**Automatic pH titrator for school and quality-control labs**

**Who and why**
- Teaching labs and small food and water labs titrate by hand: slow, and dependent on the operator.
- They order from a catalogue, set up the instrument themselves and use their own beakers.

**What it does**
- Doses titrant into a stirred sample, reads pH and shows the result on a touch screen.

**Targets**
- 20 mL per fill; refill within 40 s.
- Smallest addition 5 µL; any dose within 40 µL.
- Doses against 1 bar.
- Stirring up to 3,000 rpm.
- Probes lift clear of the beaker with one hand, stay where released and swing aside.
- Screen at least 5 in; screen and frame bear a 20 N push anywhere.
- At most 550 mm wide with bottle and beaker, 300 mm deep including plugs, 550 mm high including tubes.
- At most 7 kg.

**Must fit**
- 1 L bottle, GL38 neck (DIN 168); 3 mm tube with M6 fittings.
- Samples from 50 mL in a 150 mL beaker up to a 1 L low-form beaker, 106 mm across and 125 mm high.
- Electrode with 12 mm shaft, 20 mm flange and BNC plug; thermistor probe with 8-pin mini-DIN plug.
- USB to a computer, memory stick and printer.

**Environment**
- 5 to 40 °C, IP51.
- Aqueous acids and alkalis up to 1 mol/L; a titrant leak must not reach the electrics.
- The sample may be earthed.
- 24 V DC from a bought adapter, 30 W at most.

**Business**
- 1,500 a year.
- Factory cost about €900, for a catalogue price near €3,500.
- We are an instrument maker that moulds plastics and machines metal. Our moulds cannot unscrew a thread. Final assembly is by hand, with ordinary tools.

## Design

**What 20 mL and 5 µL ask for**

The dose limit is 40 µL in 20 mL, or 0.2%. The outlet pressure is small, so seal drag, lost motion and stiffness matter more than power.

**Decisions on dosing**

1. **A piston in a glass cylinder.** A peristaltic pump is cheaper, but a 1% change in its tube's bore shifts the dose by 2%, or 400 µL. The cylinder stands upright, so bubbles rise to the port.

2. **Bore 18.1 mm, stroke 78 mm.** The area is 257 mm², which gives 20.07 mL. A 12.6 mm bore would dose more finely but needs 160 mm of stroke. Stroke counts twice, in the glass and in the drive below, so the tubes would rise from 425 to about 590 mm. A 25 mm bore turns each 5 µm full step into 2.5 µL, half the smallest addition; here it is 1.3 µL.

3. **A stepper whose shaft is the screw, M8 x 1.** One bar on 257 mm² is 26 N, and the piston's lips drag with an estimated 55 N: 81 N. For ageing seals I would like 200 N. At a thread friction of 0.15 that takes 200 N x 3.7 mm x tan 12.3° = 0.16 N m, and a current limit of 0.72 A would give 0.42 x 0.72/1.7 = 0.18 N m. But with a very slippery thread the piston could then stall near 430 N, or 1.7 MPa, above the motor bearings' 300 N and close to the valve's sealing pressure. Shunts of 470 mOhm therefore limit the driver to 0.47 A. That gives 0.42 x 0.47/1.7 = 0.116 N m, or 144 N, and on the slippery thread 430 N x 0.47/0.72 = 281 N. The 2.5° lead angle locks itself; a 2 mm lead might not when well greased. A carriage on two 6 mm rods stops the nut turning.

4. **No encoder.** The cost aim decides this. Steps are counted from one light barrier, and a second checks the count near the top. Reversal loses about 0.15 mm, or 39 µL, which is the whole error limit. Every dose therefore runs upward, and each fill ends 0.3 mm low and comes back up while still open to the bottle.

5. **A channel for the drive frame.** The piston pulls 26 mm off the frame's centroid. At 81 N the channel lets the axis stretch by about 0.0035 mm, or 0.9 µL. A flat 7 mm plate would give about 12 µL.

6. **PTFE on glass.** In the burette only these touch titrant. Cold PTFE can shrink by more than the lips' 0.06 mm interference, so a dry O-ring under the skirt spreads the two rear lips. The screwed-down cover stops on a band and squeezes a ring on the cap with about 100 N, more than the working 81 N.

**Switching without adding a drop**

7. **A rotary face valve.** A pinch valve closing 5 mm of 1.5 mm bore expels 9 µL, more than the smallest addition. A turning face displaces nothing.

8. **Passages that lean in by 40°.** The ports stand 12.7 mm apart for the fittings, but open on the sealing face only 3.9 mm apart. A 14 mm land covers them. Six disc springs press it with 260 N; on 143 mm² that is 1.8 MPa, above the 1.1 MPa of a 281 N piston stall. Straight passages would need a land of about 32 mm and 1,400 N. Turning takes 0.1 x 260 N x 4.7 mm = 0.12 N m; the gear motor gives 0.35.

9. **Leaks get their own way out.** Gutters under valve and piston drain by hoses through the base plate.

**Getting probes in and out of a beaker**

10. **A head on a 10 mm rod, held by a sprung pad.** A clamp screw needs a second hand. The 10 N spring acts 13.6 mm behind the lever's pin; the pad meets the rod 12.4 mm ahead of it and 3.5 mm above. At a friction of 0.5 the pad presses with 136/(3.5 + 6.2) = 14 N, and pad and guide ribs hold about 10 N. Head and probes weigh about 3 N. A separate collar sets the lowest height.

11. **Direct stirring.** A 16 mm motor turns a 5 mm shaft at up to 3,700 rpm. The 14 mm paddle should need about 1 mN m, and the motor still turns 4,200 rpm at 3 mN m. The paddle passes the head's 15 mm socket.

**Body and screen**

12. **One 4 mm steel plate as chassis.** The mass limit allows its 1.1 kg. Drive, rod socket, rear panel and driver board stand on it, so the housings carry no drive force.

13. **A 5.7 in screen, tilted 25°.** A steel bracket carries the display and backs the bezel from four level ears. A 20 N push at a lower corner of the screen lies outside the ears and can put 30 N on one of them. Its 9.5 x 2 mm neck then sees about 100 MPa in bending and twist; the sheet yields at about 140.

14. **An isolated measuring board.** Otherwise an earthed sample would pass current through the reference electrode. A soldered can shields the input from the valve motor.

**How the pieces are made**

- Housings, deck, bezel and probe head: moulded PC-ABS with drafted walls. The stirrer's handle and cap are ABS.
- Burette seat and stirrer sheath: moulded PVC. Bottle cap, holder and paddle: PP. Lever, collars and rod flange: acetal.
- The bottle cap's shallow thread strips off its core. The burette cover, in copolyester, has its thread chased on a lathe.
- Base plate, rear panel, brackets, stator plate and shield: laser-cut, bent where needed. No press tools to pay for.
- Drive frame: sawn aluminium extrusion. Motor block, top plate, carriage, valve body and flag: milled aluminium.
- Push rod, clasp, piston rod, spindle, thrust disc, rod, socket and stirrer shaft: turned stainless. Drive nut: turned acetal. Dispenser body: turned PVC.
- Piston head, burette cap, rotor and stator: machined PTFE; the valve's two faces are lapped.
- Gaskets: die-cut foam. Head spring: coiled stainless wire. Boards: FR4.

Bought: motors, bearing, bushes, guide rods, disc springs, light barriers, display, adapter, glass tube, probes, fittings, tubes, seals, bottle and screws.

**Leads and tubes**

- Three 3 mm tubes arch above the body; probe leads loop to the rear.
- Inner leads end in keyed plugs. A folded ribbon lets the upper housing lie in front while it is plugged in.

**Assembly and service**

1. Build the piston drive; mount it, the rod socket, rear panel and driver board on the base. Press the sockets' foam sheet onto the panel from behind.
2. Add the valve on its bracket and connect the drains.
3. Lower the lower housing behind its place and push it forward onto the panel's gasket.
4. Fit deck, bezel, display and processor board in the upper housing; plug in, close, and screw from below.
5. The customer fits rod, head, burette, tubes and probes. The glass and piston come out once the tube and the cover are unscrewed.

**Check against the brief**

- 20 mL: met, 20.07. Refill: met by calculation, 30 s of travel plus about 2 s of valve.
- 5 µL and 40 µL: to be tested; step size and take-up allow both.
- 1 bar: met by calculation with new seals, 81 N against 144 N; whether 144 N still moves aged seals is to be tested.
- Stirring: 3,700 rpm by the motor's rating; the drag of paddle and seal is to be tested.
- Lifting: met; the paddle clears a 125 mm beaker by 54 mm and the head swings. Holding, about 10 N, is to be tested as the pad wears.
- Screen: met, 5.7 in. 20 N push: met by calculation for the bracket; the frame's bond is to be tested.
- Width: met, about 480 mm over bottle and beaker; the stirrer's loose lead bows out further. Depth: met at work or with the head swung forward, 252 mm; missed with the head swung to the rear, which makes it about 301, and the probe leads loop further back. A stop, not in the model yet, must end the rearward swing 15° short of straight back, at about 297 mm. Height: met, 425 mm at work and about 465 with the head raised.
- Mass: met, 5.67 kg.
- Bottle, tubes, electrode, thermistor and USB: met, with a GL38 cap, M6 ports, a ribbed socket for the 12 mm shaft with a 20.6 mm seat for its flange, BNC and 8-pin mini-DIN sockets, one USB B and two USB A.
- Beakers: met for fit; the probes stand within a 44 mm circle, a 150 mL beaker is about 60 mm across, and the head clears the 1 L one by 1.5 mm. Tips end within 6 mm of each other; whether 50 mL wets the electrode's junction is to be tested.
- 5 to 40 °C, acids and alkalis, leak drainage and earthed samples: to be tested.
- IP51: to be tested. Gaps of about 0.5 mm round the rear sockets would be the likely way in for dust, so a 1 mm foam sheet, stuck on the rear panel, grips each socket.
- 24 V: met by the bought 24 V adapter. 30 W: to be measured.
- Cost: not costed; parts and hours must be priced against the €900 before release. Step counting, laser-cut sheet and the chased thread serve it.

Still open: PTFE creeps under the valve's load. The disc springs follow it but lose force. An endurance test must show that they keep more than 172 N, which is 1.2 MPa on the land; otherwise the stack must be changed.

A hazard I don't accept untested: on a blocked line the burette cap can lift slightly, seal on its lips alone and spray acid or alkali, by calculation at up to 1.1 MPa. Before release the stall must be measured on a freshly greased thread, and the driver's current limit must drop below 0.47 A if it exceeds 300 N. Cap, tubes and fittings must pass a test above 1.2 MPa, the pressure of a 300 N stall.

design.py (build123d, millimetres) builds the pieces and their assembly, and ends with product, the parts list, where each made piece names the folder of its shop programs. Its other words: bodies: what moves as one, the first standing still; joins: how the copies of a body hold; joints: a tree, each at 0 in the pose drawn; after: joints that move first; holds_by: the pair that keeps a setting, or hand, or load; stops: copies that meet at the end of a range; couples: gears, screws, belts and cables; springs: their two ends; cables: drawn only; order: each copy with the way it comes from, and how far; show: about six seconds of the product at work; comes_out: pulls right out; beside: lies by the product; yearly: how many are made in a year; spec: the ratings, loads, sizes and flows of such a product; turn: leaves its place by turning; drives: what moves each axis; tools: tool points with their payload. Part 1 of 4:

FILE: design.py
"""Automatic pH titrator: piston burette, three-port valve, probe head with stirrer, and touch screen."""
import functools
import math

from build123d import *


def sin(degrees):
    return math.sin(math.radians(degrees))


def cos(degrees):
    return math.cos(math.radians(degrees))


def tan(degrees):
    return math.tan(math.radians(degrees))


def both_sides(x, y):
    return [(-x, y), (x, y)]


def corners(x, y):
    return [(-x, -y), (x, -y), (x, y), (-x, y)]


def on_circle(r, count, start=0):
    return [(r * cos(start + 360 * k / count), r * sin(start + 360 * k / count)) for k in range(count)]


UP = (Align.CENTER, Align.CENTER, Align.MIN)
DOWN = (Align.CENTER, Align.CENTER, Align.MAX)

# ISO metric threads
pitch = {3: 0.5, 4: 0.7, 6: 1}
tap_drill = {3: 2.5, 4: 3.3, 6: 5}
clearance = {3: 3.4, 4: 4.5}
sunk_hole = {3: 3.4, 4: 4.8}
sunk_head = {3: 6.72, 4: 8.96}  # ISO 10642
tapping_d, tapping_pilot, tapping_clear = 2.9, 2.3, 3.2
insert_d, insert_l = 4, 6
clinch_d = 4.2
lead_in = 0.3
moulded_grip = 0.08  # at the floor of a drafted seat

# Housing
foot_h, base_t = 5, 4
floor_z = foot_h + base_t
wall = 2.8
draft = 0.6  # the lower housing widens toward the seam
lobe_x, lobe_r, seam_z = 63, 41.5, 105
side_x, blend_r = 86.5, 15
front_y, front_lean, front_r = -160, 20, 25.5
screen_tilt = 25
screen_plane = Plane((0, -112, 83), x_dir=(1, 0, 0), z_dir=(0, -sin(screen_tilt), cos(screen_tilt)))
seam_drop, band_drop, band_top = 13, 5, 110
crown_base, crown_top = (85.2, -67.6, 84, 23), (80.3, -63.5, 80, 18)  # half width, front, rear, corner radius
cove = [(10, 103), (9, 108), (4, 113), (1.4, 116.5), (-0.3, 121)]  # where the screen's face meets the rear body
lip_h, lip_inset, lip_play = 2.5, 1.6, 0.25
tower_rim, deck_rim, step_x, step_angle = 189, 134, -29, 65
step_convex, step_concave, rim_chamfer = 12, 13, 5
deck_drop, deck_t, ledge_t, deck_r = 1.5, 2, 2.5, 34.2
deck_z, tower_z = deck_rim - deck_drop, tower_rim - deck_drop
ledge_z = deck_z - deck_t - ledge_t
deck_play, ledge_play = 0.8, 1  # round seat, port boss and rod, which gaskets seal on their faces
deck_screws = [(-9, -22, 127.5), (-9, 22, 127.5), (64, -22, 122.5), (64, 22, 122.5)]  # x, y, end of the boss
cup_floor = 2
gate_flat = 0.6  # at the deck's right end, so that the gate's vestige clears the rim
label_x, label_size, label_r = 37, (66, 61), 19
front_feet, rear_feet = both_sides(73, -145), both_sides(85, 23)
front_post_z, rear_boss_h = 48.5, 10
towers, tower_top, tower_floor = both_sides(71.5, -51), 94, 2.5
tower_access = 7  # holes in the base plate, under the hollow towers, through which their screws are driven
button_y, button_z, button_d, button_rim, button_sink = -121.5, 33, 16, 19.2, 1
rear_window, shut_off = (118, 88), 4  # width at the foot, top; the lean of edges at which the mould's halves shut on each other

# Screen
bezel_size, bezel_r, bezel_taper = (134, 107), 12, 27
window_size, bezel_t = (117, 88), 3.5
bond_line, bezel_leg = 0.15, 7  # acrylic adhesive fills the bezel's taper all round, and four legs stand on the display bracket
name_plates = [((0, 61.5), (56, 7)), ((45, -59), (36, 6))]  # shallow seats for labels: place on the face, size
glass_size, glass_t, display_t = (128, 100), 2, 8
gasket_t, gasket_gap = 3, 2
display_back = -(bezel_t + gasket_gap + display_t)
bracket_t, bracket_size = 2, (128, 88)
ear_x, ear_w, ear_bends, ear_root, ear_gap, ear_hole, ear_l = 75, 11, (-22, 24), 14, 4.5, 10, 15.5
bend_r = 2
cpu_size, cpu_holes, cpu_standoff = (96, 64), corners(43, 27), 8
ribbon_slot = (30, 6, -38)  # width, height, place along the slope
board_t, board_hole = 1.6, 3.2

# Base and rear panel
tab_x, tab_y, tab_w, tab_slot = -97, -79, 60, (4.4, 46)
tab_slot_x = -89.6
panel_y, panel_t, panel_w, panel_top = 35, 1.2, 132, 95
panel_tabs, panel_tab_w, panel_slot = (-39, 0, 39), 19, 3
panel_gasket_t, panel_gasket_w = 3, 5.5
socket_gasket_t, socket_gasket_grip = 1, 0.6  # thinner than the sockets stand proud of the panel, so that the plugs still seat
socket_gasket_outline = [(-25, 12, 2), (55, 12, 2), (55, 63, 2), (-1, 63, 2), (-1, 37, 2), (-25, 37, 2)]  # x, z; it passes the panel's standoffs
driver_size, driver_at, driver_standoff = (90, 104), (18, -17.5), 10
driver_holes = [(-40, -47), (40, -47), (40, 27), (-40, 27)]
driver_z = foot_h + driver_standoff
power_x, usb_b_x, usb_a_x, stirrer_x = -34, -14, 7, 30  # sockets along the driver board
jack_axis = 6.5
meter_size, meter_at, meter_standoff, meter_holes = (88, 32), (18, 52), 10, corners(39.5, 11.5)
bnc_x, reference_x, din_x = 27, 11, -8
reference_leg, din_leg, din_legs, bnc_leg, bnc_legs = 2.2, 1.8, both_sides(6.4, 0), 1.5, corners(3.2, 3.2)
shield_t, shield_h, shield_r, shield_size, shield_x = 0.5, 7, 0.5, (33, 28), 18
# Board connectors: x, y and turn on their boards
sensor_plugs = [(-24, -30, 0), (-13, -30, 0), (-2, -30, 0), (26, -30, 0)]  # near the top, home, valve at fill, valve at dose
motor_plug, valve_plug, switch_plug = (-39, -16, 90), (39, -12, 90), (39, -33, 90)
link_plug, meter_plug, driver_ribbon, cpu_ribbon = (-26, 16, 0), (-31.5, -2, 90), (0, -44, 0), (0, -23, 0)
display_plug, touch_plug = (-6, 26), (18, 26)
plug_h, side_plug_h, ribbon_h = 8, 5, 13

# Piston drive, heights above the bench
burette_x, stroke, overrun, lead = -lobe_x, 78, 0.5, 1
motor_z, motor_side, motor_l, motor_pilot = 50, 42.3, 40, 22  # NEMA 17
motor_holes = corners(15.5, 15.5)
web_x, web_t, frame_y, flange_x, flange_t, frame_top = 26, 7, 35, 12, 8, 174
frame_feet = [(17, -31), *[(web_x + web_t / 2, y) for y in (-24, 0, 24)]]
frame_heads = [(x, y) for x in (16.5, 24.5) for y in (-31, 31)]
block_h, block_sink = 29, 3
block_top = motor_z + block_h
block_screws = [(y, z) for y in (-10, 10) for z in (57, 72)]
block_outline = [(-21, -17, 3), (-4, -34, 3), (6, -34, 3), (14, -24, 7), (web_x, -24, 1), (web_x, 24, 1), (14, 24, 7), (6, 34, 3), (-4, 34, 3), (-21, 17, 3)]
guide_y, guide_d, guide_l, guide_seat, guide_grip = 27, 6, 112, 10, 0.03
guides = [(0, -guide_y), (0, guide_y)]
screw_l, screw_d = 130, 8  # the screw is the motor's own shaft, and runs in its thrust bearings
carriage_z, carriage_t, carriage_bore, bush_d = 85.5, 10, 14, 8
carriage_outline = [(-14.5, 0, 20), (-6.5, -34, 5), (6.5, -34, 5), (14.2, -1, 2.5), (22, -1, 0), (22, 1, 0), (14.2, 1, 2.5), (6.5, 34, 5), (-6.5, 34, 5)]
nut_flange_d, nut_flange_t, nut_holes = 25, 4, on_circle(9.5, 4, 45)
nut_z = carriage_z + carriage_t
nut_tail = 9.5
# Every dose runs upward. Thread, ball and seal lose 0.15 (40 uL) at a reversal, so each fill ends this far below 0 and comes back up before the valve leaves the bottle
take_up = 0.3
push_z, push_d, push_l, push_flange_t = nut_z + nut_flange_t, 12, 106.5, 3
clasp_z, clasp_h, clasp_slot, ball_d, ball_up = push_z + push_l, 18, 5, 7, 12
ball_play = 0.05
plate_t, plate_bore, plate_sink = 8, 32, 3.4
plate_outline = [(-32, -13, 20), (-4, -frame_y, 20), (29, -frame_y, 2), (29, frame_y, 2), (-4, frame_y, 20), (-32, 13, 20)]
hose_slot = (-17.5, 14, 8)  # place, length and width in the top plate
sensor_size, sensor_pitch, sensor_gap, sensor_foot = (24.5, 6.3, 10.8), 19, 3.1, 2.5
sensor_heights = (carriage_z + 1, frame_top - 3.5)  # they trip 1 above the bottom and 3 below the top of the stroke
lead_hole, lead_holes = 10, [(-5, 99), (-5, 150)]  # y, z in the web; a plug passes
panel_screws = [(burette_x + 22.5, 30), (burette_x + 22.5, 80), (50, 84)]  # x, z

# Burette
seat_z, seat_h, seat_cone, seat_wall = frame_top + plate_t, 62, (46, 42, 18.5), 3  # cone: diameter at its foot and top, height of its foot
seat_thread, seat_root, seat_pitch, seat_crest_r, seat_turns = 50, 47.4, 3, 0.6, 2  # a round thread for the cover
seat_screws = corners(15, 15)
seat_band, seat_band_h = 53, 7.5  # the cover is screwed down until its rim stands on this band
seat_gasket_t, seat_gasket_d, seat_gasket_grip = 5, 60, 1
seat_steps = [(38, 3), (33.2, 5), (28, 7), (23, 9), (18, 11)]  # diameter, depth: 33.2, 23 and 18 centre the 50, 20 and 10 mL glass
seat_channels = [(width, deep) for width, (_, deep) in zip((30, 22, 17), seat_steps[1:])]  # the middle steps run straight out to the front
seat_window, seat_slot, seat_rim = (15, 25, 48), 12, (-4, 2.5)  # window: width, bottom, top; front rim: from y, lowered by
seat_lug, seat_ribs, seat_hub, seat_bore, push_bush = 3, (45, 135, 270), (20, 4), 12.7, (16, 10)  # hub: diameter, height of its foot; the ribs end in lugs that centre the seat
# A leak or spill falls into a sump in the window's sill, runs round the push rod into a gutter, and leaves by a hose; it never reaches the thread
sump_w, sump_y, sump_z, sump_floor = 10, -15, 22, 2.5
gutter_w, weep_x, weep_d, hose_d, hose_seat = 4, -16.5, 3, 6, 7
rod_seal_pocket = (15.3, 2.6)  # the bush closes it
glass_z, glass_d, glass_bore, glass_l = seat_z + seat_h - 9, 22.8, 18.1, 111.5
piston_z, piston_h, piston_core, core_pitch = 247, 14.5, 10, 1
cap_z, cap_flange, cap_h = glass_z + glass_l, 3.5, 13.5
cap_ring, cap_ring_gap = (20, 3), 2.5  # with the cover on its stop, the roof presses this O-ring on the cap with 100 N, however hard the hand turns
cover_z, cover_wall, cover_roof, cover_hole, cover_line = seat_z + seat_band_h, 2.4, 3.5, 16, 57.5
cover_mouth, cover_turns, cover_stock = 2, 4, 0.5  # the rim is faced to its distance from the roof
cover_groove = (50.4, 0.9)  # diameter, and width at its floor
cover_h = cap_z + cap_flange + cap_ring_gap + cover_roof - cover_z
port_d, port_deep, port_thread, passage_d = 6, 9.5, 8, 1.5  # M6 flat-bottomed ports for 3 mm tube
tube_d, tube_flange = 3, (4.8, 0.5)

# Valve
valve_x, port_pitch, boss_size = 26, 12.7, (17, 42)
ports = [(0, -port_pitch), (0, 0), (0, port_pitch)]  # bottle, burette, dispenser
shelf_z, shelf_t, shelf_r, shelf_front, shelf_drop = 71, 3, 3, -36, 20
shelf_screws = [(-30, 60), (-19, 60)]  # y, z on the drive frame
shelf_lug = (42, 58, 90)  # from x, to x, top
shelf_float, float_hole = 0.6, 4  # the drive frame alone places the bracket along X: it floats on the rod socket and the rear panel
gear_motor_d, gear_motor_l, gear_motor_holes, gear_shaft = 25, 41, [(0, -8.5), (0, 8.5)], 4
pillar_h, pillars = 15, corners(22, 22)
valve_z, valve_w, valve_h, valve_bore, clamp_t = shelf_z + shelf_t + pillar_h, 52, 32, 42, 3
clamp_z, stator_d, stator_t = valve_z + valve_h, 46, 8.5
stator_z = clamp_z - stator_t  # the sealing face
passage_lean = 40  # the outer passages run in toward the axis, so that a small land covers all three
passage_r = port_pitch - (deck_z - port_deep - stator_z) * tan(passage_lean)
rotor_d, rotor_t, land_d, land_h, groove_w, groove_deep = 34, 7.5, 14, 1, 2, 1.2
rotor_z, skirt_bore, skirt_l = stator_z - rotor_t, 30, 9  # the skirt sheds a leak into the gutter, outside the dam
bearing_bore, bearing_d, bearing_w, bearing_ring, bearing_lip, bearing_z = 10, 22, 6, 13.8, 19, valve_z + 2  # 6900, in an H7 seat and on a k5 journal
dam_d, dam_z, gutter_z = 28, bearing_z + bearing_w, 91.5
# The gutter empties through its floor; the barb's nose presses an O-ring on the coated floor of its port, so that the thread stays dry
drain_y, drain_d, drain_funnel, drain_boss, drain_boss_h = -(dam_d + valve_bore) / 4, 3, 5, 12, 6
drain_deep, drain_thread, drain_ring, drain_hole = 6.5, 5, (3, 1), 8
barb_thread, barb_nose, barb_l = 4, 5.7, 14
outlets = [(76, -26), (-92, 0)]  # the drains of valve and seat leave through the base plate
spindle_z, spindle_d, spindle_top, spindle_set = 75, 28, rotor_z - 1, 3.5
valve_pins, valve_pin_z, valve_pin_grip = on_circle(10.5, 4, 180)[:3], 100, 0.02  # three of four places, so that the rotor fits one way only
valve_pin_pilot = 2.8  # drilled right through the spindle's head; the pins stop on the step of their reamed seats
thrust_d, thrust_t, thrust_z = 12.6, 4, rotor_z - 2
# Six disc springs in series, each pressed in by 0.225: 260 N on 143 mm2 of land is 1.8 MPa, against the 1.1 MPa at which the piston stalls at most
spring_disc, spring_discs, spring_stack = (6.2, 12.5, 0.5, 0.85), 6, 3.75  # bore, outside, thickness, free height
spring_pocket, valve_spring_z = 12.7, thrust_z - spring_stack
flag_z, flag_r, flag_hub, flag_h, flag_arm, flag_drop = 81.5, 24.5, 16, 6.5, 2.5, 3.5
dog_d, dog_l = 2, 1.5  # the point of the flag's screw enters a hole in the spindle, which sets the flag's angle and height
port_gasket_t, port_gasket_w = 6, 6

# Stand
rod_x, rod_d, rod_z, rod_l, rod_tap = 84, 10, 32, 350, 14
socket_d, socket_neck, socket_top, socket_floor = 28, 16, 118, 24
socket_feet, socket_screws = on_circle(10, 3, 60), [(0, -11.2), (0, 11.2)]
key_z, key_d, key_l, key_grip = 130, 3, 18, 0.02
collar_d, collar_sleeve, collar_l, collar_t = 23, 13.5, 12.5, 2
rod_gasket_t, rod_gasket_gap = 2, 1.35
collar_z = deck_z + rod_gasket_gap
stop_d, stop_h, stop_boss_d, stop_boss_l = 15.5, 15, 10, 13
knob_d, knob_h = 13, 6

# Probe head, from the rod's axis and the disc's underside
head_z, head_swing, head_wall, slide_bore = 128.5, 14, 2.6, 10.2
disc_x, disc_r, disc_h = 93, 36, 16
disc_crease, disc_tab, neck_blend = 11, (3, 2), 8  # tab: width, drop
sleeve_top, sleeve_waist, sleeve_foot, sleeve_d, sleeve_foot_d = 96, 80, 59, 26, 22
sleeve_bore, sleeve_floor, spigot_bore, spigot_play = 16.6, 73, 13.2, 0.15
hook_w, hook_l, hook_slit, hook_barb, hook_h = 7, 10, 1.4, 0.5, 2.5  # two hooks of the ribbed collar snap over the sleeve's floor
guide_top = 94.5  # the guide ribs meet the rod's cap
arm_bevel = (4.5, 1.8)  # on the side, on the top
arm_lean, arm_outer, arm_inner, arm_half = 13.7, 63.3, 45, (17, 14.3)  # outer and inner face at the foot; half width at foot and top
pocket_half, head_fillet, cheek_bevel = 10.4, head_wall / 2, 0.9  # the lever's cheeks are bevelled to clear the pocket's fillets
sockets = [(0, 0, 15, 17.5), (-23, 0, 16, 19), (23, 0, 16, 19), (0, -17, 8, 11.5), (0, 20, 8, 11.5)]  # x, y, bore, mouth
keyways, keyway_z, mouth_deep = [(90, 9.5), (0, 9.5), (180, 9.5), (90, 6), (-90, 6)], 9, 2.2  # side and width in each socket
electrode_d = 12  # standard electrode shaft
electrode_flange, electrode_flange_play = 20, 0.6  # the fillet at the arm's foot is relieved, so that the flange lies flat on the disc
pivot_x, pivot_z, pivot_d, release_angle = 17.4, 86.5, 3, 10
# Pressed on its tail, the lever turns on its pin. Pressed in its dish, it sinks back along its slanted eyes and rocks on the toes under its nose; either way the pad draws back by 0.6 or more
pivot_eye, eye_travel, eye_lean = 3.2, 2, 15
toe_x, toe_gap, heel_x = 6, 0.8, 36  # the gap lets the spring follow the pad as it wears
lever_top, lever_half, lever_wall = 97.5, 10, 2
nose_x, nose_notch = 3.7, 7  # the notch clears the rod's cap and makes room for the pad
dish_x, dish_w, dish_deep, dish_step = (10.4, 24.5), 14.4, 1, 0.4  # from its step to the centre of its round end
pad_d, pad_z, pad_bite, pad_stem = 4, 90, 0.4, 2.5  # half of the bite takes up the play of pin and sleeve
head_spring_x, head_spring_d, head_spring_wire = 31, 7, 0.7  # 10 N at rest; the pad lets go at 19 N in the middle of the dish, 15 N in its round end and 8 N on the tail
head_spring_z = sleeve_waist + 2
head_spring_l = lever_top - lever_wall - head_spring_z
ribbed_h, ribbed_plain = 15, 6
ribbed_z = sleeve_foot - ribbed_h
stop_z = head_z + ribbed_z - stop_h
lift = rod_z + rod_l - head_z - guide_top
swivel = 166.5  # each way from +X, until the raised disc meets the burette cover

# Probes, from the disc's top
handle_d, handle_l, stir_motor_d, stir_motor_l, stir_motor_z = 18.6, 82, 16, 28, 44  # the handle's diameter is that at its foot
electrode_l, atc_l, dispenser_z, paddle_z = 120, 120, -118, -124
sheath_d, sheath_l, stir_shaft_d, stir_shaft_z, stir_shaft_top = 13, 66, 5, paddle_z + 3, 42
stir_shaft_l = stir_shaft_top - stir_shaft_z
paddle_h, paddle_r, paddle_hub, paddle_seat = 12, 7, 8.4, 4
paddle_bore, paddle_deep = paddle_seat - 0.1, paddle_z + paddle_h - stir_shaft_z
dispenser_d, dispenser_l, dispenser_plug, stem_tube_d, stem_seat, tip_l = 10, 87, 10, 5, 10, 10
stem_z = dispenser_z + tip_l

# Bottle and holder; the holder's +X side mates with the housing
holder_at, holder_turn = (-184, 9), -90  # it stands free; its tongue also hooks into the base plate's tab
holder_r, holder_face, holder_top, holder_bottom, holder_wall, holder_draft = 63, 80, 69, 3, 2.3, 2
holder_hollow = (103.6, 54.3, 42.5)  # centre and radius of the housing's lobe
holder_bore, holder_floor, holder_drain = 52, 14, 37
holder_slot = (3, 17, 23)  # place, width at the bottom and at the top
tongue_y, tongue_w, notch_w, notch_top = -25, 44, 9, 10.5
holder_feet = [(66, -48), (66, 2), (-31, -31), (-31, 31)]
bottle_d, bottle_h = 91, 208
neck_d, neck_root, neck_pitch, neck_ridge = 38, 35.3, 4, 1  # GL38 to DIN 168; the radius of the ridge's crest
cap_bore, cap_bead, cap_bead_z, neck_turns = 38, (36.7, 0.8), 6.3, 2  # the bead's diameter and crest radius: it is shallow enough to strip off the core
dip_l = 205
bottle_cap_d, bottle_cap_skirt, bottle_cap_h, bottle_ports = 45, 24, 36, [(-6, 4), (6, -4)]
beaker_d, beaker_h = 106, 125


# ---------------------------------------------------------------- sketches and cutters
def rounded_outline(points, plane=Plane.XY):
    """A polygon whose corners are (x, y) or (x, y, radius)."""
    with BuildSketch(plane) as sketch:
        Polygon(*[p[:2] for p in points], align=None)
        for x, y, r in [p for p in points if len(p) > 2 and p[2]]:
            fillet(sketch.vertices().sort_by_distance((x, y, 0))[0], r)
    return sketch.sketch


def chamfered(points):
    """A turned contour of (radius, z) or (radius, z, chamfer), with its chamfers worked in."""
    out = []
    for k, point in enumerate(points):
        if len(point) == 2:
            out.append(point)
            continue
        for other in (points[k - 1], points[(k + 1) % len(points)]):
            share = point[2] / math.dist(point[:2], other[:2])
            out.append(tuple(a + (b - a) * share for a, b in zip(point[:2], other[:2])))
    return out


def half_section(points):
    with BuildSketch(Plane.XZ) as sketch:
        Polygon(*chamfered(points), align=None)
    return sketch.sketch


def turned(outside, inside=None):
    """The half section of a turned piece; outside runs upward, inside downward."""
    return half_section(outside + (inside or [(0, outside[-1][1]), (0, outside[0][1])]))


def from_below(z=0.0):
    return Location((0, 0, z), (180, 0, 0))


def point_of(d):
    """Length of a 118 degree drill's point."""
    return d / 2 / tan(59)


def pilot_depth(d, deep):
    return deep + 3 * pitch[d]


def drilled_hole(d, deep):
    """A blind drilled hole that runs down from z = 0."""
    with BuildPart() as hole:
        revolve(half_section([(0, 0), (d / 2, 0), (d / 2, -deep), (0, -deep - point_of(d))]), Axis.Z)
    return hole.part


def tapped_hole(d, deep):
    """A blind tapped hole that runs down from z = 0."""
    r, end = tap_drill[d] / 2, -pilot_depth(d, deep)
    with BuildPart() as hole:
        revolve(half_section([(0, 0), (d / 2, 0), (d / 2, -deep), (r, -deep), (r, end), (0, end - point_of(2 * r))]), Axis.Z)
    return hole.part


def reamed_hole(d, deep):
    """A blind reamed hole that runs down from z = 0; the step to its pilot is the shoulder."""
    r, end = round(d - 0.2, 1) / 2, -deep - 1
    with BuildPart() as hole:
        revolve(half_section([(0, 0), (d / 2 + lead_in, 0), (d / 2, -lead_in), (d / 2, -deep), (r, -deep), (r, end), (0, end - point_of(2 * r))]), Axis.Z)
    return hole.part


def fluid_port():
    """A flat-bottomed M6 port that runs down from z = 0."""
    with BuildPart() as port:
        Cylinder(port_d / 2, port_thread, align=DOWN)
        Cylinder(tap_drill[port_d] / 2, port_deep, align=DOWN)
    return port.part


def post(d, z0, z1, slope=1.0):
    """A moulded round of diameter d at z0 that widens by slope degrees on its way to z1."""
    wide = d / 2 + abs(z1 - z0) * tan(slope)
    with BuildPart() as cone:
        revolve(half_section([(0, z0), (d / 2, z0), (wide, z1), (0, z1)]), Axis.Z)
    return cone.part


def tapping_hole(deep):
    """The cored pilot of a tapping screw, which runs up from z = 0."""
    return post(tapping_pilot - 2 * deep * tan(draft), deep, 0, draft)


def rib(length, t, z0, z1, slope=draft):
    """A moulded rib along +X, t thick at z0, that thickens on its way to z1."""
    wide = t / 2 + abs(z1 - z0) * tan(slope)
    with BuildPart() as blade:
        extrude(rounded_outline([(-t / 2, z0), (t / 2, z0), (wide, z1), (-wide, z1)], Plane.YZ), length, dir=(1, 0, 0))
    return blade.part


def rounded_rectangle(size, r, plane, grow=0.0):
    with BuildSketch(plane) as sketch:
        RectangleRounded(size[0] + 2 * grow, size[1] + 2 * grow, r + grow)
    return sketch.sketch


def on_screen(along, above, across=0.0):
    return screen_plane.from_local_coords((across, along, above))


# ---------------------------------------------------------------- housing
def blend_points(side, lobe, radius):
    """Where the hollow blend leaves the side wall and meets the lobe, and the blend's centre."""
    centre = Vector(side + radius, -math.sqrt((lobe + radius) ** 2 - (side + radius - lobe_x) ** 2))
    middle = Vector(lobe_x, 0)
    return Vector(side, centre.Y), middle + (centre - middle) * (lobe / (lobe + radius)), centre


def plan(z, inset=0.0):
    """The lower housing's outline at height z."""
    less = inset + (seam_z - z) * tan(draft)
    side, lobe, r = side_x - less, lobe_r - less, front_r - inset
    front = front_y - (z - floor_z) * tan(front_lean) + inset / cos(front_lean)
    start, end, _ = blend_points(side, lobe, blend_r + less)
    with BuildSketch(Plane.XY.offset(z)) as sketch:
        with BuildLine():
            for s in (1, -1):
                RadiusArc((s * (side - r), front), (s * side, front + r), -s * r)
                Line((s * side, front + r), (s * side, start.Y))
                RadiusArc((s * side, start.Y), (s * end.X, end.Y), s * (blend_r + less))
                ThreePointArc((s * end.X, end.Y), (s * (lobe_x + lobe), 0), (s * lobe_x, lobe))
            Line((r - side, front), (side - r, front))
            Line((-lobe_x, lobe), (lobe_x, lobe))
        make_face()
    return sketch.sketch


def under_slope(drop, level):
    """All that lies below a plane parallel to the screen and below a level."""
    low, knee = on_screen(-130, -drop), on_screen((level - screen_plane.origin.Z + drop * cos(screen_tilt)) / sin(screen_tilt), -drop)
    with BuildPart() as room:
        extrude(rounded_outline([(low.Y, -60), (120, -60), (120, level), (knee.Y, level, 15), (low.Y, low.Z)], Plane.YZ), 180, both=True)
    return room.part


def under_seam(lift_by=0.0):
    return under_slope(seam_drop - lift_by, seam_z + lift_by)


def under_step(drop):
    """All that lies below the stepped top of the rear body, sunk by drop."""
    x = step_x - drop * tan(step_angle / 2)
    run = (tower_rim - deck_rim) / tan(step_angle)
    high, low = tower_rim - drop, deck_rim - drop
    with BuildPart() as room:
        extrude(rounded_outline([(-160, 60), (160, 60), (160, low), (x + run, low, step_concave + drop), (x, high, step_convex - drop), (-160, high)], Plane.XZ), 100, both=True)
    return room.part


def stadium(r, z):
    with BuildSketch(Plane.XY.offset(z)) as sketch:
        SlotCenterToCenter(2 * lobe_x, 2 * r)
    return sketch.sketch


def rear_body(r, slope=draft, z0=95, z1=200):
    """The rear body's prism, of radius r at the seam, narrowing upward."""
    with BuildPart() as body:
        loft([stadium(r - (z - seam_z) * tan(slope), z) for z in (z0, z1)], ruled=True)
    return body.part


def band_plan(z, inset):
    """The upper housing's outline round the wedge, which follows the lower housing's rim."""
    seam = on_screen(0, -seam_drop)
    squash = 1 + tan(front_lean) * tan(screen_tilt)
    nose_y = seam.Y + (front_y - (seam.Z - floor_z) * tan(front_lean) - seam.Y) / squash
    nose_z = seam.Z + (nose_y - seam.Y) * tan(screen_tilt)
    less = inset + (z - seam_z) * tan(draft)
    rise = (seam_z - nose_z) * tan(draft)
    side, nose_side, front = side_x - less, side_x - less - 1.7 * rise, nose_y + less + rise
    rx, ry = front_r - inset, front_r / squash - inset
    start, end, _ = blend_points(side, lobe_r - less - 0.2, blend_r + less)
    with BuildSketch(Plane.XY.offset(z)) as sketch:
        with BuildLine():
            for s in (1, -1):
                Bezier((s * (nose_side - rx), front), (s * nose_side, front), (s * nose_side, front + ry), weights=[1, cos(45), 1])
                Line((s * nose_side, front + ry), (s * side, start.Y))
                RadiusArc((s * side, start.Y), (s * end.X, end.Y), s * (blend_r + less))
                Line((s * end.X, end.Y), (s * lobe_x, 0))
            Line((rx - nose_side, front), (nose_side - rx, front))
            Line((-lobe_x, 0), (lobe_x, 0))
        make_face()
    return sketch.sketch


def band(inset):
    with BuildPart() as body:
        loft([band_plan(z, inset) for z in (30, 125)], ruled=True)
    return body.part


def crown(sections):
    """The raised face round the screen, through sections of (outline, inset, depth below the face)."""
    with BuildPart() as body:
        loft([rounded_outline([(x * (half - inset), y, r - inset) for x, y in ((-1, front + inset), (1, front + inset), (1, rear - inset), (-1, rear - inset))], screen_plane.offset(-depth))
              for (half, front, rear, r), inset, depth in sections], ruled=True)
    return body.part


def seam_ring(inset, height):
    """What lies deeper than inset under the upper housing's skin, up to height above the seam."""
    with BuildPart() as ring:
        add(band(inset))
        add(rear_body(lobe_r - inset))
        add(under_seam(height), mode=Mode.INTERSECT)
    return ring.part


def lower_body(inset, z0=floor_z):
    with BuildPart() as body:
        loft([plan(z, inset) for z in (seam_z + 10, z0)], ruled=True)
    return body.part


def rear_opening():
    width, top = rear_window
    lean, front = (top - floor_z) * tan(shut_off), lobe_r - wall - 1
    with BuildPart() as opening:
        loft([rounded_outline([(-width / 2 + less, 0), (width / 2 - less, 0), (width / 2 - less, 30), (-width / 2 + less, 30)], Plane((0, front - lean + less, z))) for z, less in ((floor_z - 1, 0), (top, lean))], ruled=True)
    return opening.part


def button_place():
    """On the right wall's outside, Z pointing out."""
    return Plane((side_x - (seam_z - button_z) * tan(draft), button_y, button_z), x_dir=(0, 1, 0), z_dir=(cos(draft), 0, -sin(draft))).location


def button_hole(length=10):
    with BuildPart() as hole:
        with Locations(Plane.YZ.offset(side_x - 6) * Pos(button_y, button_z)):
            add(post(button_d + 0.1, 0, length))
        with Locations(button_place()):
            add(post(button_rim + 0.3, -button_sink, length, 3))
    return hole.part


def lower_pins():
    """The hollows of the lower housing's posts, which open downward."""
    with BuildPart() as pins:
        with Locations(*front_feet):
            add(post(3.8, front_post_z, floor_z, draft))
        with Locations(*towers):
            add(post(7.6, tower_top - tower_floor, floor_z, draft))
            add(post(tapping_clear, tower_top, tower_top - tower_floor))
        with Locations(*[(x, y, floor_z) for x, y in rear_feet]):
            Cylinder(insert_d / 2, insert_l, align=UP)
            add(post(3.3, rear_boss_h, insert_l))
    return pins.part


@functools.cache
def make_lower_housing():
    with BuildPart() as ties:  # ribs from each post to the wall
        for (x, y), turn in zip(front_feet, (212, -32)):
            with Locations(Location((x, y, 0), (0, 0, turn))):
                add(rib(25, 1.4, front_post_z - 12, floor_z))
        for (x, y), turn in zip(towers, (180, 0)):
            with Locations(Location((x, y, 0), (0, 0, turn))):
                add(rib(14, 1.2, tower_top - 4, floor_z))
        for (x, y), turn in zip(rear_feet, (135, 45)):
            with Locations(Location((x, y, 0), (0, 0, turn))):
                add(rib(9, 2.2, floor_z + rear_boss_h - 0.5, floor_z))
        add(lower_body(wall / 2), mode=Mode.INTERSECT)
    with BuildPart() as panel_guides:  # a rib beside each edge of the rear panel
        with Locations(*[Location((x, lobe_r / 2, 0), (0, 0, 90)) for x, _ in both_sides(panel_w / 2 + 2, 0)]):
            add(rib(lobe_r, 1, panel_top, floor_z))
        add(lower_body(wall / 2), mode=Mode.INTERSECT)
        add(lower_body(wall + 1.5, floor_z - 2), mode=Mode.SUBTRACT)
    with BuildPart() as lip:
        add(seam_ring(lip_inset, lip_h))
        add(seam_ring(wall - 0.15, lip_h + 1), mode=Mode.SUBTRACT)
        add(under_seam(-0.3), mode=Mode.SUBTRACT)
    with BuildPart() as housing:
        add(lower_body(0))
        add(under_seam(), mode=Mode.INTERSECT)
        add(lower_body(wall, floor_z - 2), mode=Mode.SUBTRACT)
        add(lip.part)
        add([ties.part, panel_guides.part])
        with Locations(*front_feet):
            add(post(7.6, front_post_z, floor_z, draft))
        with Locations(*towers):
            add(post(11.4, tower_top, floor_z, draft))
        with Locations(*rear_feet):
            add(post(7.4, floor_z + rear_boss_h, floor_z))
        add([lower_pins(), rear_opening(), button_hole()], mode=Mode.SUBTRACT)
    return housing.part


def ear_places():
    """The middle of each screw hole of the display bracket, on the ear's upper face."""
    knees = [on_screen(along, display_back) for along in ear_bends]
    return [(s * ear_x, knee.Y + ear_hole, knee.Z) for knee in knees for s in (-1, 1)]


def under_face(y, depth):
    """Height of the plane that lies depth below the screen's face."""
    return screen_plane.origin.Z + (y - screen_plane.origin.Y) * tan(screen_tilt) - depth / cos(screen_tilt)


def screen_opening(depth=wall + 1):
    with BuildPart() as opening:
        loft([rounded_rectangle(bezel_size, bezel_r, screen_plane.offset(-down), down * tan(bezel_taper)) for down in (-0.5, depth)], ruled=True)
    return opening.part


def deck_openings(play, round_seat):
    """The ways of the burette seat, the port boss and the keyed rod."""
    with BuildPart() as openings:
        with BuildSketch(Plane.XY.offset(ledge_z - 1)):
            with Locations((valve_x, 0)):
                SlotOverall(boss_size[1] + 2 * play, boss_size[0] + 2 * play, rotation=90)
            with Locations((rod_x, 0)):
                Circle(collar_sleeve / 2 + play)
                SlotOverall(key_l + 2 * play, key_d + 2 * play, rotation=90)
        extrude(amount=8)
        with Locations((burette_x, 0)):
            add(post(round_seat + 2 * play, tower_z - 8.5, tower_z + 3, draft))
    return openings.part


def deck_cups():
    """The pockets that take the deck's bosses."""
    with BuildPart() as cups:
        for x, y, z in deck_screws:
            with Locations((x, y)):
                add(post(6.6, z, z + 24))
                add(post(tapping_clear, z - cup_floor, z))
    return cups.part


def cove_body(inset):
    with BuildPart() as body:
        loft([stadium(lobe_r + out - inset, z - inset / 2) for out, z in cove], ruled=True)
    return body.part


@functools.cache
def upper_room():
    with BuildPart() as face_room:
        add(crown([(crown_base, 3.6, band_drop + 3), (crown_base, 3.6, band_drop + 1.2), (crown_top, 1.6, wall)]))
        fillet(face_room.faces().sort_by(Axis(screen_plane.origin, screen_plane.z_dir))[-1].edges(), wall)
        add(under_slope(0, band_top + 2), mode=Mode.INTERSECT)
    with BuildPart() as wedge:
        add([under_slope(band_drop + 1.6, band_top - 2.4), cove_body(wall)])
        add(band(wall), mode=Mode.INTERSECT)
        add(face_room.part)
    with BuildPart() as room:
        add(rear_body(lobe_r - wall))
        add(under_step(deck_drop + deck_t + ledge_t), mode=Mode.INTERSECT)
        fillet([e for e in room.edges() if e.bounding_box().min.Z > ledge_z - 1 and (abs(e.center().Y) > deck_r or abs(e.center().X) > lobe_x + 1)], wall / 2)
        add(wedge.part)
    return room.part


@functools.cache
def make_upper_housing():
    with BuildPart() as tower:
        add(rear_body(lobe_r))
        add(under_step(0), mode=Mode.INTERSECT)
        rim = [e for e in tower.edges() if e.bounding_box().min.Z > deck_rim - 1 and (abs(e.center().Y) > lobe_r - 3 or abs(e.center().X) > lobe_x + 1)]
        chamfer(rim, rim_chamfer)
        add(rear_body(deck_r - 0.1, -draft) - under_step(deck_drop + deck_t), mode=Mode.SUBTRACT)
    with BuildPart() as housing:
        add([under_slope(band_drop, band_top), cove_body(0)])
        add(band(0), mode=Mode.INTERSECT)
        add(crown([(crown_base, 0, band_drop + 0.2), (crown_top, 0, 0)]) & under_slope(-1, band_top + 6.5))
        add(tower.part)
        add(under_seam(), mode=Mode.SUBTRACT)
        add(upper_room(), mode=Mode.SUBTRACT)
        add(seam_ring(lip_inset - lip_play, lip_h + 0.2), mode=Mode.SUBTRACT)
        add(screen_opening(), mode=Mode.SUBTRACT)
        for at, size in name_plates:
            extrude(rounded_rectangle(size, 0.5, screen_plane.offset(-0.3) * Pos(*at)), 1, dir=(0, 0, 1), mode=Mode.SUBTRACT)
        # bosses
        bosses = [(x, y, z, 6.2) for x, y, z in ear_places()] + [(x, y, tower_top, 6.6) for x, y in towers] + [(x, y, front_post_z, 7.4) for x, y in front_feet]
        for x, y, z, outside in bosses:
            deep = under_face(y, wall) - z - 1
            with BuildPart(mode=Mode.PRIVATE) as boss:
                with Locations((x, y)):
                    add(post(outside, z, z + 25, draft))
                add(under_slope(wall / 2, band_top + 2), mode=Mode.INTERSECT)
                with Locations((x, y, z)):
                    if (x, y) in front_feet:
                        Cylinder(insert_d / 2, insert_l, align=UP, mode=Mode.SUBTRACT)
                        add(post(3.1, deep, 0, draft), mode=Mode.SUBTRACT)
                    else:
                        add(tapping_hole(max(deep, 13)), mode=Mode.SUBTRACT)
            add(boss.part)
        for x, y, z in deck_screws:
            with BuildPart(mode=Mode.PRIVATE) as cup:
                with Locations((x, y)):
                    add(post(10.4, z - cup_floor, z + 24))
                add(under_step(deck_drop + deck_t + 1), mode=Mode.INTERSECT)
            add(cup.part)
        add([deck_cups(), deck_openings(ledge_play, seat_gasket_d)], mode=Mode.SUBTRACT)
    return housing.part


@functools.cache
def make_deck_panel():
    with BuildPart() as deck:
        add(rear_body(deck_r - 0.4, -draft))
        add(under_step(deck_drop), mode=Mode.INTERSECT)
        add(under_step(deck_drop + deck_t), mode=Mode.SUBTRACT)
        split(bisect_by=Plane.YZ.offset(deck.part.bounding_box().max.X - gate_flat), keep=Keep.BOTTOM)
        with Locations((burette_x, 0, tower_z - 0.5)):
            Cone(29.5, 28.3, 1.5, align=UP)  # curb round the seat
        extrude(rounded_rectangle(label_size, label_r, Plane((label_x, 0, deck_z - 0.4))), 3, mode=Mode.SUBTRACT)
        for x, y, z in deck_screws:
            with BuildPart(mode=Mode.PRIVATE) as boss:
                with Locations((x, y)):
                    add(post(5.8, z, z + 24, draft))
                add(under_step(deck_drop + 1), mode=Mode.INTERSECT)
                with Locations((x, y, z)):
                    add(tapping_hole(8.2 if x > 0 else 11), mode=Mode.SUBTRACT)
            add(boss.part)
        add(deck_openings(deck_play, seat_band), mode=Mode.SUBTRACT)
    return deck.part


def make_screen_bezel():
    gap, fence_x = bond_line / cos(bezel_taper), glass_size[0] / 2 + 1
    with BuildPart() as bezel:
        loft([rounded_rectangle(bezel_size, bezel_r, Plane.XY.offset(-down), down * tan(bezel_taper) - gap) for down in (0, wall)], ruled=True)
        extrude(rounded_rectangle(bezel_size, bezel_r, Plane.XY.offset(-wall), wall * tan(bezel_taper) - gap), -(bezel_t - wall))
        with BuildSketch(Plane.XY.offset(-bezel_t)):  # fences that centre the display
            with Locations(*both_sides(fence_x, 0)):
                Rectangle(1.6, 76)
            with Locations((0, glass_size[1] / 2 + 1), (0, -glass_size[1] / 2 - 1)):
                Rectangle(96, 1.6)
        extrude(amount=-gasket_gap - 1.8, taper=1)
        with BuildSketch(Plane.XY.offset(-bezel_t)):  # legs, which set the gasket's squeeze and carry a push on the bezel
            with Locations(*[at for knee in ear_bends for at in both_sides(fence_x, knee - (ear_root + ear_gap) / 2)]):
                Rectangle(1.6, bezel_leg)
        extrude(amount=display_back + bezel_t, taper=1)
        loft([rounded_rectangle(bezel_size, bezel_r, Plane.XY, -1.2), rounded_rectangle(window_size, 3, Plane.XY.offset(1 - bezel_t))], ruled=True, mode=Mode.SUBTRACT)
        extrude(rounded_rectangle(window_size, 3, Plane.XY), -bezel_t, mode=Mode.SUBTRACT)
    return bezel.part


# ---------------------------------------------------------------- probe head
def arm_x(at_foot, z):
    return at_foot - z * tan(arm_lean)


def arm_taper(inset):
    """The arm's width, which grows toward its foot."""
    foot, top = (half - inset for half in arm_half)
    grow = (foot - top) / sleeve_top
    with BuildPart() as taper:
        extrude(rounded_outline([(-foot - 2 * grow, -2), (foot + 2 * grow, -2), (top - 2 * grow, sleeve_top + 2), (2 * grow - top, sleeve_top + 2)], Plane.YZ), 90, dir=(1, 0, 0))
    return taper.part


def disc_body(inset, z0=0.0):
    r, top = disc_r - inset, disc_h - inset
    with BuildPart() as disc:
        revolve(half_section([(0, z0), (r, z0), (r - 0.3, disc_crease - inset / 5), (r - 2 + inset / 5, top - 0.9), (r - 3 + inset / 5, top), (0, top)]), Axis.Z)
    return disc.part


def neck_blends():
    """They round the corners between the arm's sides and the disc's rim."""
    half, r = arm_half[0] - 0.15, disc_r - 0.15
    centre = Vector(disc_x - math.sqrt((r + neck_blend) ** 2 - (half + neck_blend) ** 2), half + neck_blend)
    on_rim = Vector(disc_x, 0) + (centre - Vector(disc_x, 0)) * (r / (r + neck_blend))
    with BuildPart() as blends:
        extrude(rounded_outline([(centre.X, half - 1), (on_rim.X + 2, half - 1), (on_rim.X + 1, on_rim.Y - 0.5), (on_rim.X, on_rim.Y), (centre.X, half)]), disc_crease)
        with Locations(centre):
            add(post(2 * neck_blend, 0, disc_crease, 1.8), mode=Mode.SUBTRACT)
        mirror(about=Plane.XZ)
    return blends.part


def socket_keyway(mouth, width, grow=0.0, z0=keyway_z, z1=disc_h):
    """A relief in a socket's wall, along +X."""
    with BuildPart() as keyway:
        add(rib(mouth, width + 2 * grow, z0, z1))
        add(post(mouth + 2 * grow + 0.2, z0, z1, draft), mode=Mode.INTERSECT)
    return keyway.part


socket_places = [Location((disc_x + x, y, 0), (0, 0, side)) for (x, y, _, _), (side, _) in zip(sockets, keyways)]


def head_hollow():
    """The room under the arm and the disc."""
    outer, roof = arm_outer - head_wall / cos(arm_lean), disc_h - head_wall
    with BuildPart() as hollow:
        extrude(rounded_outline([(arm_x(arm_inner - 3, -1), -1), (70, -1), (70, roof), (arm_x(outer, roof), roof), (arm_x(outer, sleeve_waist), sleeve_waist), (arm_x(arm_inner - 9, sleeve_waist), sleeve_waist)], Plane.XZ), 20, both=True)
        add(arm_taper(head_wall), mode=Mode.INTERSECT)
        top = hollow.faces().sort_by(Axis.Z)[-1]
        front = [e for e in hollow.edges() if abs(e.center().X - arm_x(outer, e.center().Z)) < 0.1 and e.center().Z > roof + 1]
        fillet({*top.edges().sort_by(Axis.X)[1:], *front}, head_fillet)
        with Locations((disc_x, 0)):
            add(disc_body(head_wall, -1))
    return hollow.part


def sleeve_cup(grow=0.0):
    top, foot = sleeve_d / 2 - head_wall + grow, sleeve_foot_d / 2 - head_wall + grow
    with BuildPart() as cup:
        revolve(half_section([(0, sleeve_floor), (foot + 1.4, sleeve_floor), (top, sleeve_waist), (top + 0.3, sleeve_top + 1), (0, sleeve_top + 1)]), Axis.Z)
    return cup.part


def socket_rib():
    """Four of them centre a 12 mm electrode."""
    with BuildPart() as blade:
        add(rib(2.6, 1.2, disc_h - 2, 2))
        extrude(rounded_outline([(0, 2), (2.6, 2), (2.6, disc_h - 2), (0.12, disc_h - 3.5)], Plane.XZ), 2, both=True, mode=Mode.INTERSECT)
    return blade.part


@functools.cache
def probe_head_moulding():
    """The head as it leaves the mould; the sliding bore and the pivot hole are drilled afterwards."""
    with BuildPart() as arm:
        extrude(rounded_outline([(4, sleeve_waist), (arm_x(arm_inner, sleeve_waist), sleeve_waist, 5), (arm_inner, 0), (70, 0), (70, disc_h - 0.1), (arm_x(arm_outer, disc_h), disc_h - 0.1, 3),
                                 (arm_x(arm_outer, sleeve_top), sleeve_top, 10), (4.3, sleeve_top)], Plane.XZ), 20, both=True)
        add(arm_taper(0), mode=Mode.INTERSECT)
        for end in (0, -1):
            side = arm.faces().sort_by(Axis.Y)[end]
            chamfer([e for e in side.edges() if e.center().Z > disc_h - 1 and e.center().X > arm_x(arm_outer - 8, e.center().Z) - 40 * (e.center().Z > sleeve_top - 1)], *arm_bevel, reference=side)
    with BuildPart() as head:
        revolve(half_section([(0, sleeve_foot), (sleeve_foot_d / 2, sleeve_foot), (sleeve_d / 2 + 0.2, sleeve_waist), (sleeve_d / 2, sleeve_top - 0.1, 0.6), (0, sleeve_top - 0.1)]), Axis.Z)
        add(arm.part)
        with Locations((disc_x, 0)):
            add(disc_body(0))
        add(neck_blends())
        add([head_hollow(), sleeve_cup()], mode=Mode.SUBTRACT)
        extrude(rounded_outline([(-pocket_half, head_spring_z, head_fillet), (pocket_half, head_spring_z, head_fillet), (pocket_half + 0.2, sleeve_top + 1), (-pocket_half - 0.2, sleeve_top + 1)],
                                Plane.YZ.offset(nose_x - 0.6)), 50, dir=(1, 0, 0), mode=Mode.SUBTRACT)
        with BuildPart(mode=Mode.PRIVATE) as guide_ribs:  # a vee, into which the lever presses the rod
            with PolarLocations(0, 2, 120, 240):
                add(rib(13, 2, guide_top, sleeve_floor))
            add(sleeve_cup(1), mode=Mode.INTERSECT)
        add(guide_ribs.part)
        add([post(slide_bore - 0.8, sleeve_floor, sleeve_top, draft), post(sleeve_bore, sleeve_floor, sleeve_foot, draft)], mode=Mode.SUBTRACT)
        with Locations((head_spring_x, 0)):
            add(post(4, head_spring_z + 2.5, head_spring_z, 8))  # spring seat
        with BuildPart(mode=Mode.PRIVATE) as webs:  # they tie the sockets to each other and to the rim
            with PolarLocations(0, 3, -90, 270):
                add(rib(disc_r, 2, 2, disc_h))
            for x, y, _, _ in sockets[3:]:
                with Locations((x, y)):
                    with PolarLocations(0, 2):
                        add(rib(disc_r, 1.6, 2, disc_h))
            add(disc_body(head_wall / 2), mode=Mode.INTERSECT)
        with Locations((disc_x, 0)):
            add(webs.part)
        with BuildSketch():  # tab under the rim
            with Locations((disc_x + disc_r - head_wall / 2, 0)):
                Rectangle(head_wall - 0.4, disc_tab[0])
        extrude(amount=-disc_tab[1], taper=2)
        for place, (_, _, bore, mouth), (_, width) in zip(socket_places, sockets, keyways):
            with Locations(place):
                add([post(bore + (3.6 if bore > electrode_d else 5), 2, disc_h - 1), socket_keyway(mouth, width, 1.4, keyway_z - 1.6, disc_h - 1)])
        for place, (x, _, bore, mouth), (_, width) in zip(socket_places, sockets, keyways):
            with Locations(place):
                add([post(bore, 1, disc_h, draft), socket_keyway(mouth, width)], mode=Mode.SUBTRACT)
                with Locations((0, 0, disc_h - mouth_deep)):
                    Cone(bore / 2, mouth / 2, mouth_deep, align=UP, mode=Mode.SUBTRACT)
                if x:
                    with PolarLocations(electrode_d / 2 + 0.1, 4, 45):
                        add(socket_rib())
        with Locations(socket_places[1]):
            add(post(electrode_flange + electrode_flange_play, disc_h, disc_h + 2, 3), mode=Mode.SUBTRACT)
    return head.part


def make_probe_head():
    with BuildPart() as head:
        add(probe_head_moulding())
        with Locations((0, 0, sleeve_top)):
            Hole(slide_bore / 2, sleeve_top - sleeve_foot)
        with Locations(Plane.XZ * Pos(pivot_x, pivot_z)):
            Cylinder(pivot_d / 2, 40, mode=Mode.SUBTRACT)
    return head.part


def lever_underside():
    """The lower edge of the lever's cheeks, from toe to tail; the heel meets the pocket's floor at full release."""
    toe_z = head_spring_z + toe_gap
    heel_z = pivot_z + (head_spring_z - pivot_z + (heel_x - pivot_x) * sin(release_angle)) / cos(release_angle)
    return [(nose_x, toe_z), (toe_x, toe_z), (heel_x, heel_z), (41.5, 89)]


def cheek_plane():
    """Across the lever at its toes; Z runs along the cheeks' lower edge to the heel."""
    _, toe, heel, _ = [Vector(x, 0, z) for x, z in lever_underside()]
    return Plane(toe, x_dir=(0, 1, 0), z_dir=heel - toe)


def lever_eye():
    """The spring holds its lower end against the pin."""
    with BuildSketch(Plane.XZ * Pos(pivot_x, pivot_z)) as eye:
        with PolarLocations(eye_travel / 2, 1, 90 + eye_lean):
            SlotCenterToCenter(eye_travel, pivot_eye)
    return eye.sketch


def lever_hollow():
    with BuildPart() as hollow:
        loft([rounded_outline([(nose_notch + lever_wall - grow, -half), (35.5 + 16 * grow, -half), (35.5 + 16 * grow, half), (nose_notch + lever_wall - grow, half)], Plane.XY.offset(z))
              for z, half, grow in ((lever_top - lever_wall, lever_half - lever_wall - 0.2, 0), (sleeve_waist, lever_half - lever_wall, 0.4))], ruled=True)
    return hollow.part

def finger_dish():
    """A shallow trough with a round end; from its step to the nose it is shallower."""
    (step, end), r = dish_x, (dish_w ** 2 / 4 + dish_deep ** 2) / (2 * dish_deep)
    axis = Axis((0, 0, lever_top - dish_deep + r), (1, 0, 0))
    with BuildPart() as dish:
        with BuildSketch(Plane.XZ * Pos(0, lever_top - dish_deep)):
            with BuildLine():
                Polyline((end + r, r), (0, r), (0, dish_step), (step - dish_step, dish_step), (step, 0), (end, 0))
                RadiusArc((end, 0), (end + r, r), -r)
            make_face()
        revolve(axis=axis)
    return dish.part


def release_button_moulding():
    with BuildPart() as lever:
        extrude(rounded_outline([*lever_underside(), (39.5, lever_top, 7), (nose_x + 0.2, lever_top)], Plane.XZ), 12, both=True)
        extrude(rounded_outline([(-lever_half - 0.1, sleeve_waist), (lever_half + 0.1, sleeve_waist), (lever_half - 0.15, lever_top + 1), (0.15 - lever_half, lever_top + 1)], Plane.YZ), 50, dir=(1, 0, 0), mode=Mode.INTERSECT)
        for s in (-1, 1):
            bevel = [(s * (lever_half - cheek_bevel - 1), -1), (s * (lever_half + 1), -1), (s * (lever_half + 1), cheek_bevel + 1)]
            extrude(rounded_outline(bevel[::s], cheek_plane()), heel_x, both=True, mode=Mode.SUBTRACT)
        add(lever_hollow(), mode=Mode.SUBTRACT)
        with Locations((head_spring_x, 0)):
            add(post(4, lever_top - lever_wall - 2.5, lever_top - lever_wall, 8))  # spring seat
        extrude(rounded_rectangle((2 * nose_notch, 2 * nose_notch), 4.5, Plane.XY.offset(head_spring_z)), lever_top - head_spring_z, taper=-draft, mode=Mode.SUBTRACT)
        add(finger_dish(), mode=Mode.SUBTRACT)
        extrude(lever_eye(), 2 * lever_half, both=True, mode=Mode.SUBTRACT)
    return lever.part


def make_release_button():
    with BuildPart() as lever:
        add(release_button_moulding())
        with Locations(Plane.YZ * Pos(0, pad_z)):
            Cylinder(pad_stem / 2, nose_notch + lever_wall + 1, align=UP, mode=Mode.SUBTRACT)
    return lever.part


# ---------------------------------------------------------------- bottle holder
def holder_plan(z, inset):
    less = inset + (z - holder_bottom) * tan(holder_draft)
    r, (x, y, lobe) = holder_r - less, holder_hollow
    face = holder_face - inset - (z - holder_bottom) * tan(1)
    with BuildSketch(Plane.XY.offset(z)) as sketch:
        with BuildLine():
            ThreePointArc((0, r), (-r, 0), (0, -r))
            Polyline((0, -r), (face, -r), (face, r), (0, r))
        make_face()
        with Locations((x, y)):
            Circle(lobe + holder_face - face, mode=Mode.SUBTRACT)
        fillet(sketch.vertices().group_by(Axis.X)[-1].sort_by(Axis.Y)[-1], 14 - inset)
        fillet(sketch.vertices().group_by(Axis.X)[-1].sort_by(Axis.Y)[0], 4 - inset)
        fillet(sketch.vertices().group_by(Axis.Y)[-1].sort_by(Axis.X)[-1], 3.5 - inset)
    return sketch.sketch


def holder_body(inset, z0):
    top = holder_top - inset
    with BuildPart() as body:
        loft([holder_plan(z, inset) for z in (z0, top)], ruled=True)
    return body.part


def holder_well(grow):
    """The bottle's well and the slot through which its level is seen."""
    x, narrow, wide = holder_slot
    bottom = holder_floor - grow
    with BuildPart() as well:
        add(post(2 * (holder_bore + grow) - 2, bottom, holder_top + 1))
        extrude(rounded_outline([(x - wide / 2 - grow, holder_top + 1), (x - narrow / 2 - grow, bottom + 1, 7.5 + grow), (x + narrow / 2 + grow, bottom + 1, 7.5 + grow), (x + wide / 2 + grow, holder_top + 1)], Plane.XZ.offset(45)), 25, dir=(0, -1, 0))
    return well.part


def holder_notches():
    """They clear the rails of the base plate's tab; the tongue between them drops into its slot."""
    with BuildPart() as notches:
        for s in (-1, 1):
            with Locations((holder_face - 4, tongue_y + s * (tongue_w + notch_w) / 2)):
                add(rib(8, notch_w - 1, notch_top, -1, shut_off))
    return notches.part


@functools.cache
def make_bottle_holder():
    with BuildPart() as hollow:
        add(holder_body(holder_wall, holder_bottom - 1))
        add(holder_well(holder_wall), mode=Mode.SUBTRACT)
    with BuildPart() as holder:
        add(holder_body(0, holder_bottom))
        chamfer(holder.edges().group_by(Axis.Z)[-1], 2)
        add(holder_well(0), mode=Mode.SUBTRACT)
        with Locations((0, 0, holder_top - 1.5)):
            Cone(holder_bore - 0.2, holder_bore + 1.4, 1.5, align=UP, mode=Mode.SUBTRACT)
        add(hollow.part, mode=Mode.SUBTRACT)
        with Locations((0, 0, holder_floor)):
            Cylinder(holder_drain, holder_wall, align=DOWN, mode=Mode.SUBTRACT)
        face = holder_face - holder_wall
        extrude(rounded_outline([(face, holder_bottom), (face + 0.3, 0.5), (holder_face - 0.3, 0.5), (holder_face, holder_bottom)], Plane.XZ.offset(-tongue_y)), tongue_w / 2 - 0.3, both=True)
        add(holder_notches(), mode=Mode.SUBTRACT)
        for x, y in holder_feet:  # sockets for the feet
            roof = holder_top - holder_wall if x > 0 else holder_floor - holder_wall
            with Locations((x, y)):
                add(post(10.4, foot_h, roof + 0.5, draft))
                add(post(7 - 2 * (roof - foot_h - 5) * tan(draft), roof, foot_h + 5, draft), mode=Mode.SUBTRACT)
                with Locations((0, 0, foot_h)):
                    Cylinder(3.5, 5, align=UP, mode=Mode.SUBTRACT)
    return holder.part


def burette_cover_moulding():
    bead, ring, top_r, line_r, foot_r = 4, 13, 23.2, 25.6, 26.2
    with BuildPart() as cover:
        revolve(rounded_outline([(foot_r - cover_wall + 0.2, cover_mouth), (seat_thread / 2 + 0.25, cover_mouth), (seat_thread / 2 + 0.3, -cover_stock), (29.2, -cover_stock), (29.1, bead, 0.4), (28.6, bead + 0.5), (28.5, ring, 3), (foot_r, ring + 4, 4),
                                 (line_r, cover_line), (line_r - 0.3, cover_line + 0.3), (top_r, cover_h, 6), (cover_hole / 2, cover_h), (cover_hole / 2 - 0.05, cover_h - cover_roof),
                                 (top_r - cover_wall, cover_h - cover_roof, 4), (foot_r - cover_wall, ring + 4)], Plane.XZ), Axis.Z)
    return cover.part


def make_burette_cover():
    d, wide = cover_groove
    mouth = seat_root / 2
    half = wide / 2 + (d / 2 - mouth) * tan(30)
    with BuildPart() as turn:
        add(half_section([(mouth, -half), (d / 2, -wide / 2), (d / 2, wide / 2), (mouth, half)]))
        sweep(path=Helix(seat_pitch, seat_pitch, d / 2), is_frenet=True)
    with BuildPart() as cover:
        add(burette_cover_moulding())
        Cylinder(seat_thread, cover_stock, align=DOWN, mode=Mode.SUBTRACT)
        for k in range(cover_turns):  # the shop's moulds have no unscrewing core, so the thread is chased
            add(Pos(0, 0, k * seat_pitch) * turn.part, mode=Mode.SUBTRACT)
    return cover.part


spigot_d, spigot_top, hook_z = sleeve_bore - spigot_play, sleeve_floor - ribbed_z - 0.2, sleeve_floor - ribbed_z + 0.2


def make_ribbed_collar():
    r, plain_r, floor, barb_r, bore_r = sleeve_foot_d / 2, 9.3, 3, sleeve_bore / 2 + hook_barb, spigot_bore / 2
    with BuildPart() as hooks:
        revolve(half_section([(0, spigot_top), (spigot_d / 2, spigot_top), (spigot_d / 2, hook_z), (barb_r, hook_z), (barb_r - 0.05, hook_z + 0.5), (spigot_d / 2 - 0.3, hook_z + hook_h), (0, hook_z + hook_h)]), Axis.Z)
        with Locations((-r, 0)):
            add(rib(2 * r, hook_w, hook_z + hook_h, spigot_top), mode=Mode.INTERSECT)
    with BuildPart() as collar:  # its floor is the head's lower bearing
        revolve(half_section([(0, 0), (plain_r - 0.2, 0, 0.6), (plain_r, ribbed_plain), (r - 0.5, ribbed_plain), (r, ribbed_h), (0, ribbed_h)]), Axis.Z)
        with PolarLocations(r + 3, 10):
            add(post(8, ribbed_h, ribbed_plain, draft), mode=Mode.SUBTRACT)
        add([post(spigot_d, spigot_top, ribbed_h, draft), hooks.part])
        add(post(2 * bore_r, floor, hook_z + hook_h, draft), mode=Mode.SUBTRACT)
        Cylinder(slide_bore / 2, floor, align=UP, mode=Mode.SUBTRACT)
        with Locations(*[(-r, s * (hook_w + hook_slit) / 2) for s in (-1, 1)]):
            add(rib(2 * r, hook_slit - 0.2, hook_z - hook_l, hook_z + hook_h), mode=Mode.SUBTRACT)
    return collar.part


def stop_collar_moulding(screw_hole=tap_drill[4]):
    half, lean = stop_h / 2, stop_h / 2 * tan(1)
    with BuildPart() as collar:
        revolve(half_section([(0, -half), (stop_d / 2 - lean, -half, 0.5), (stop_d / 2, 0), (stop_d / 2 - lean, half, 0.5), (0, half)]), Axis.Z)
        with Locations(Plane.ZY):
            Cylinder(stop_boss_d / 2, stop_boss_l, align=UP)
            Cylinder(screw_hole / 2, stop_boss_l, align=UP, mode=Mode.SUBTRACT)
        add([post(slide_bore - 0.1, 0, end, 0.6) for end in (-half, half)], mode=Mode.SUBTRACT)
    return collar.part


def make_stop_collar():
    return stop_collar_moulding(4)  # tapped M4


def rod_flange_moulding():
    with BuildPart() as flange:
        revolve(half_section([(slide_bore / 2, -collar_l), (collar_sleeve / 2 - 0.2, -collar_l, 0.3), (collar_sleeve / 2, 0), (collar_d / 2, 0), (collar_d / 2 - 0.1, 1.2), (collar_d / 2 - 1.5, collar_t), (slide_bore / 2 + 0.14, collar_t)]), Axis.Z)
    return flange.part


def make_rod_flange():
    with BuildPart() as flange:
        add(rod_flange_moulding())
        with Locations(Plane.XZ * Pos(0, key_z - collar_z)):
            Cylinder(key_d / 2, collar_d, mode=Mode.SUBTRACT)
    return flange.part


def thread_ridge(d, crest_r, root_d, rise, turns=1):
    """A right-handed ridge of round form with flanks of 30 degrees, up to one turn long; d is the diameter of its crest."""
    apex = d / 2 + math.copysign(crest_r, d - root_d)
    foot = abs(apex - root_d / 2) * tan(30)
    with BuildPart() as ridge:
        add(rounded_outline([(root_d / 2, -foot), (apex, 0, crest_r), (root_d / 2, foot)][::1 if d > root_d else -1], Plane.XZ))
        sweep(path=Helix(rise, rise * turns, d / 2), is_frenet=True)
    return ridge.part


def neck_helix(d, crest_r, root_d, z):
    """The turns of the bottle thread, from height z."""
    return [Pos(0, 0, z + k * neck_pitch) * thread_ridge(d, crest_r, root_d, neck_pitch) for k in range(neck_turns)]
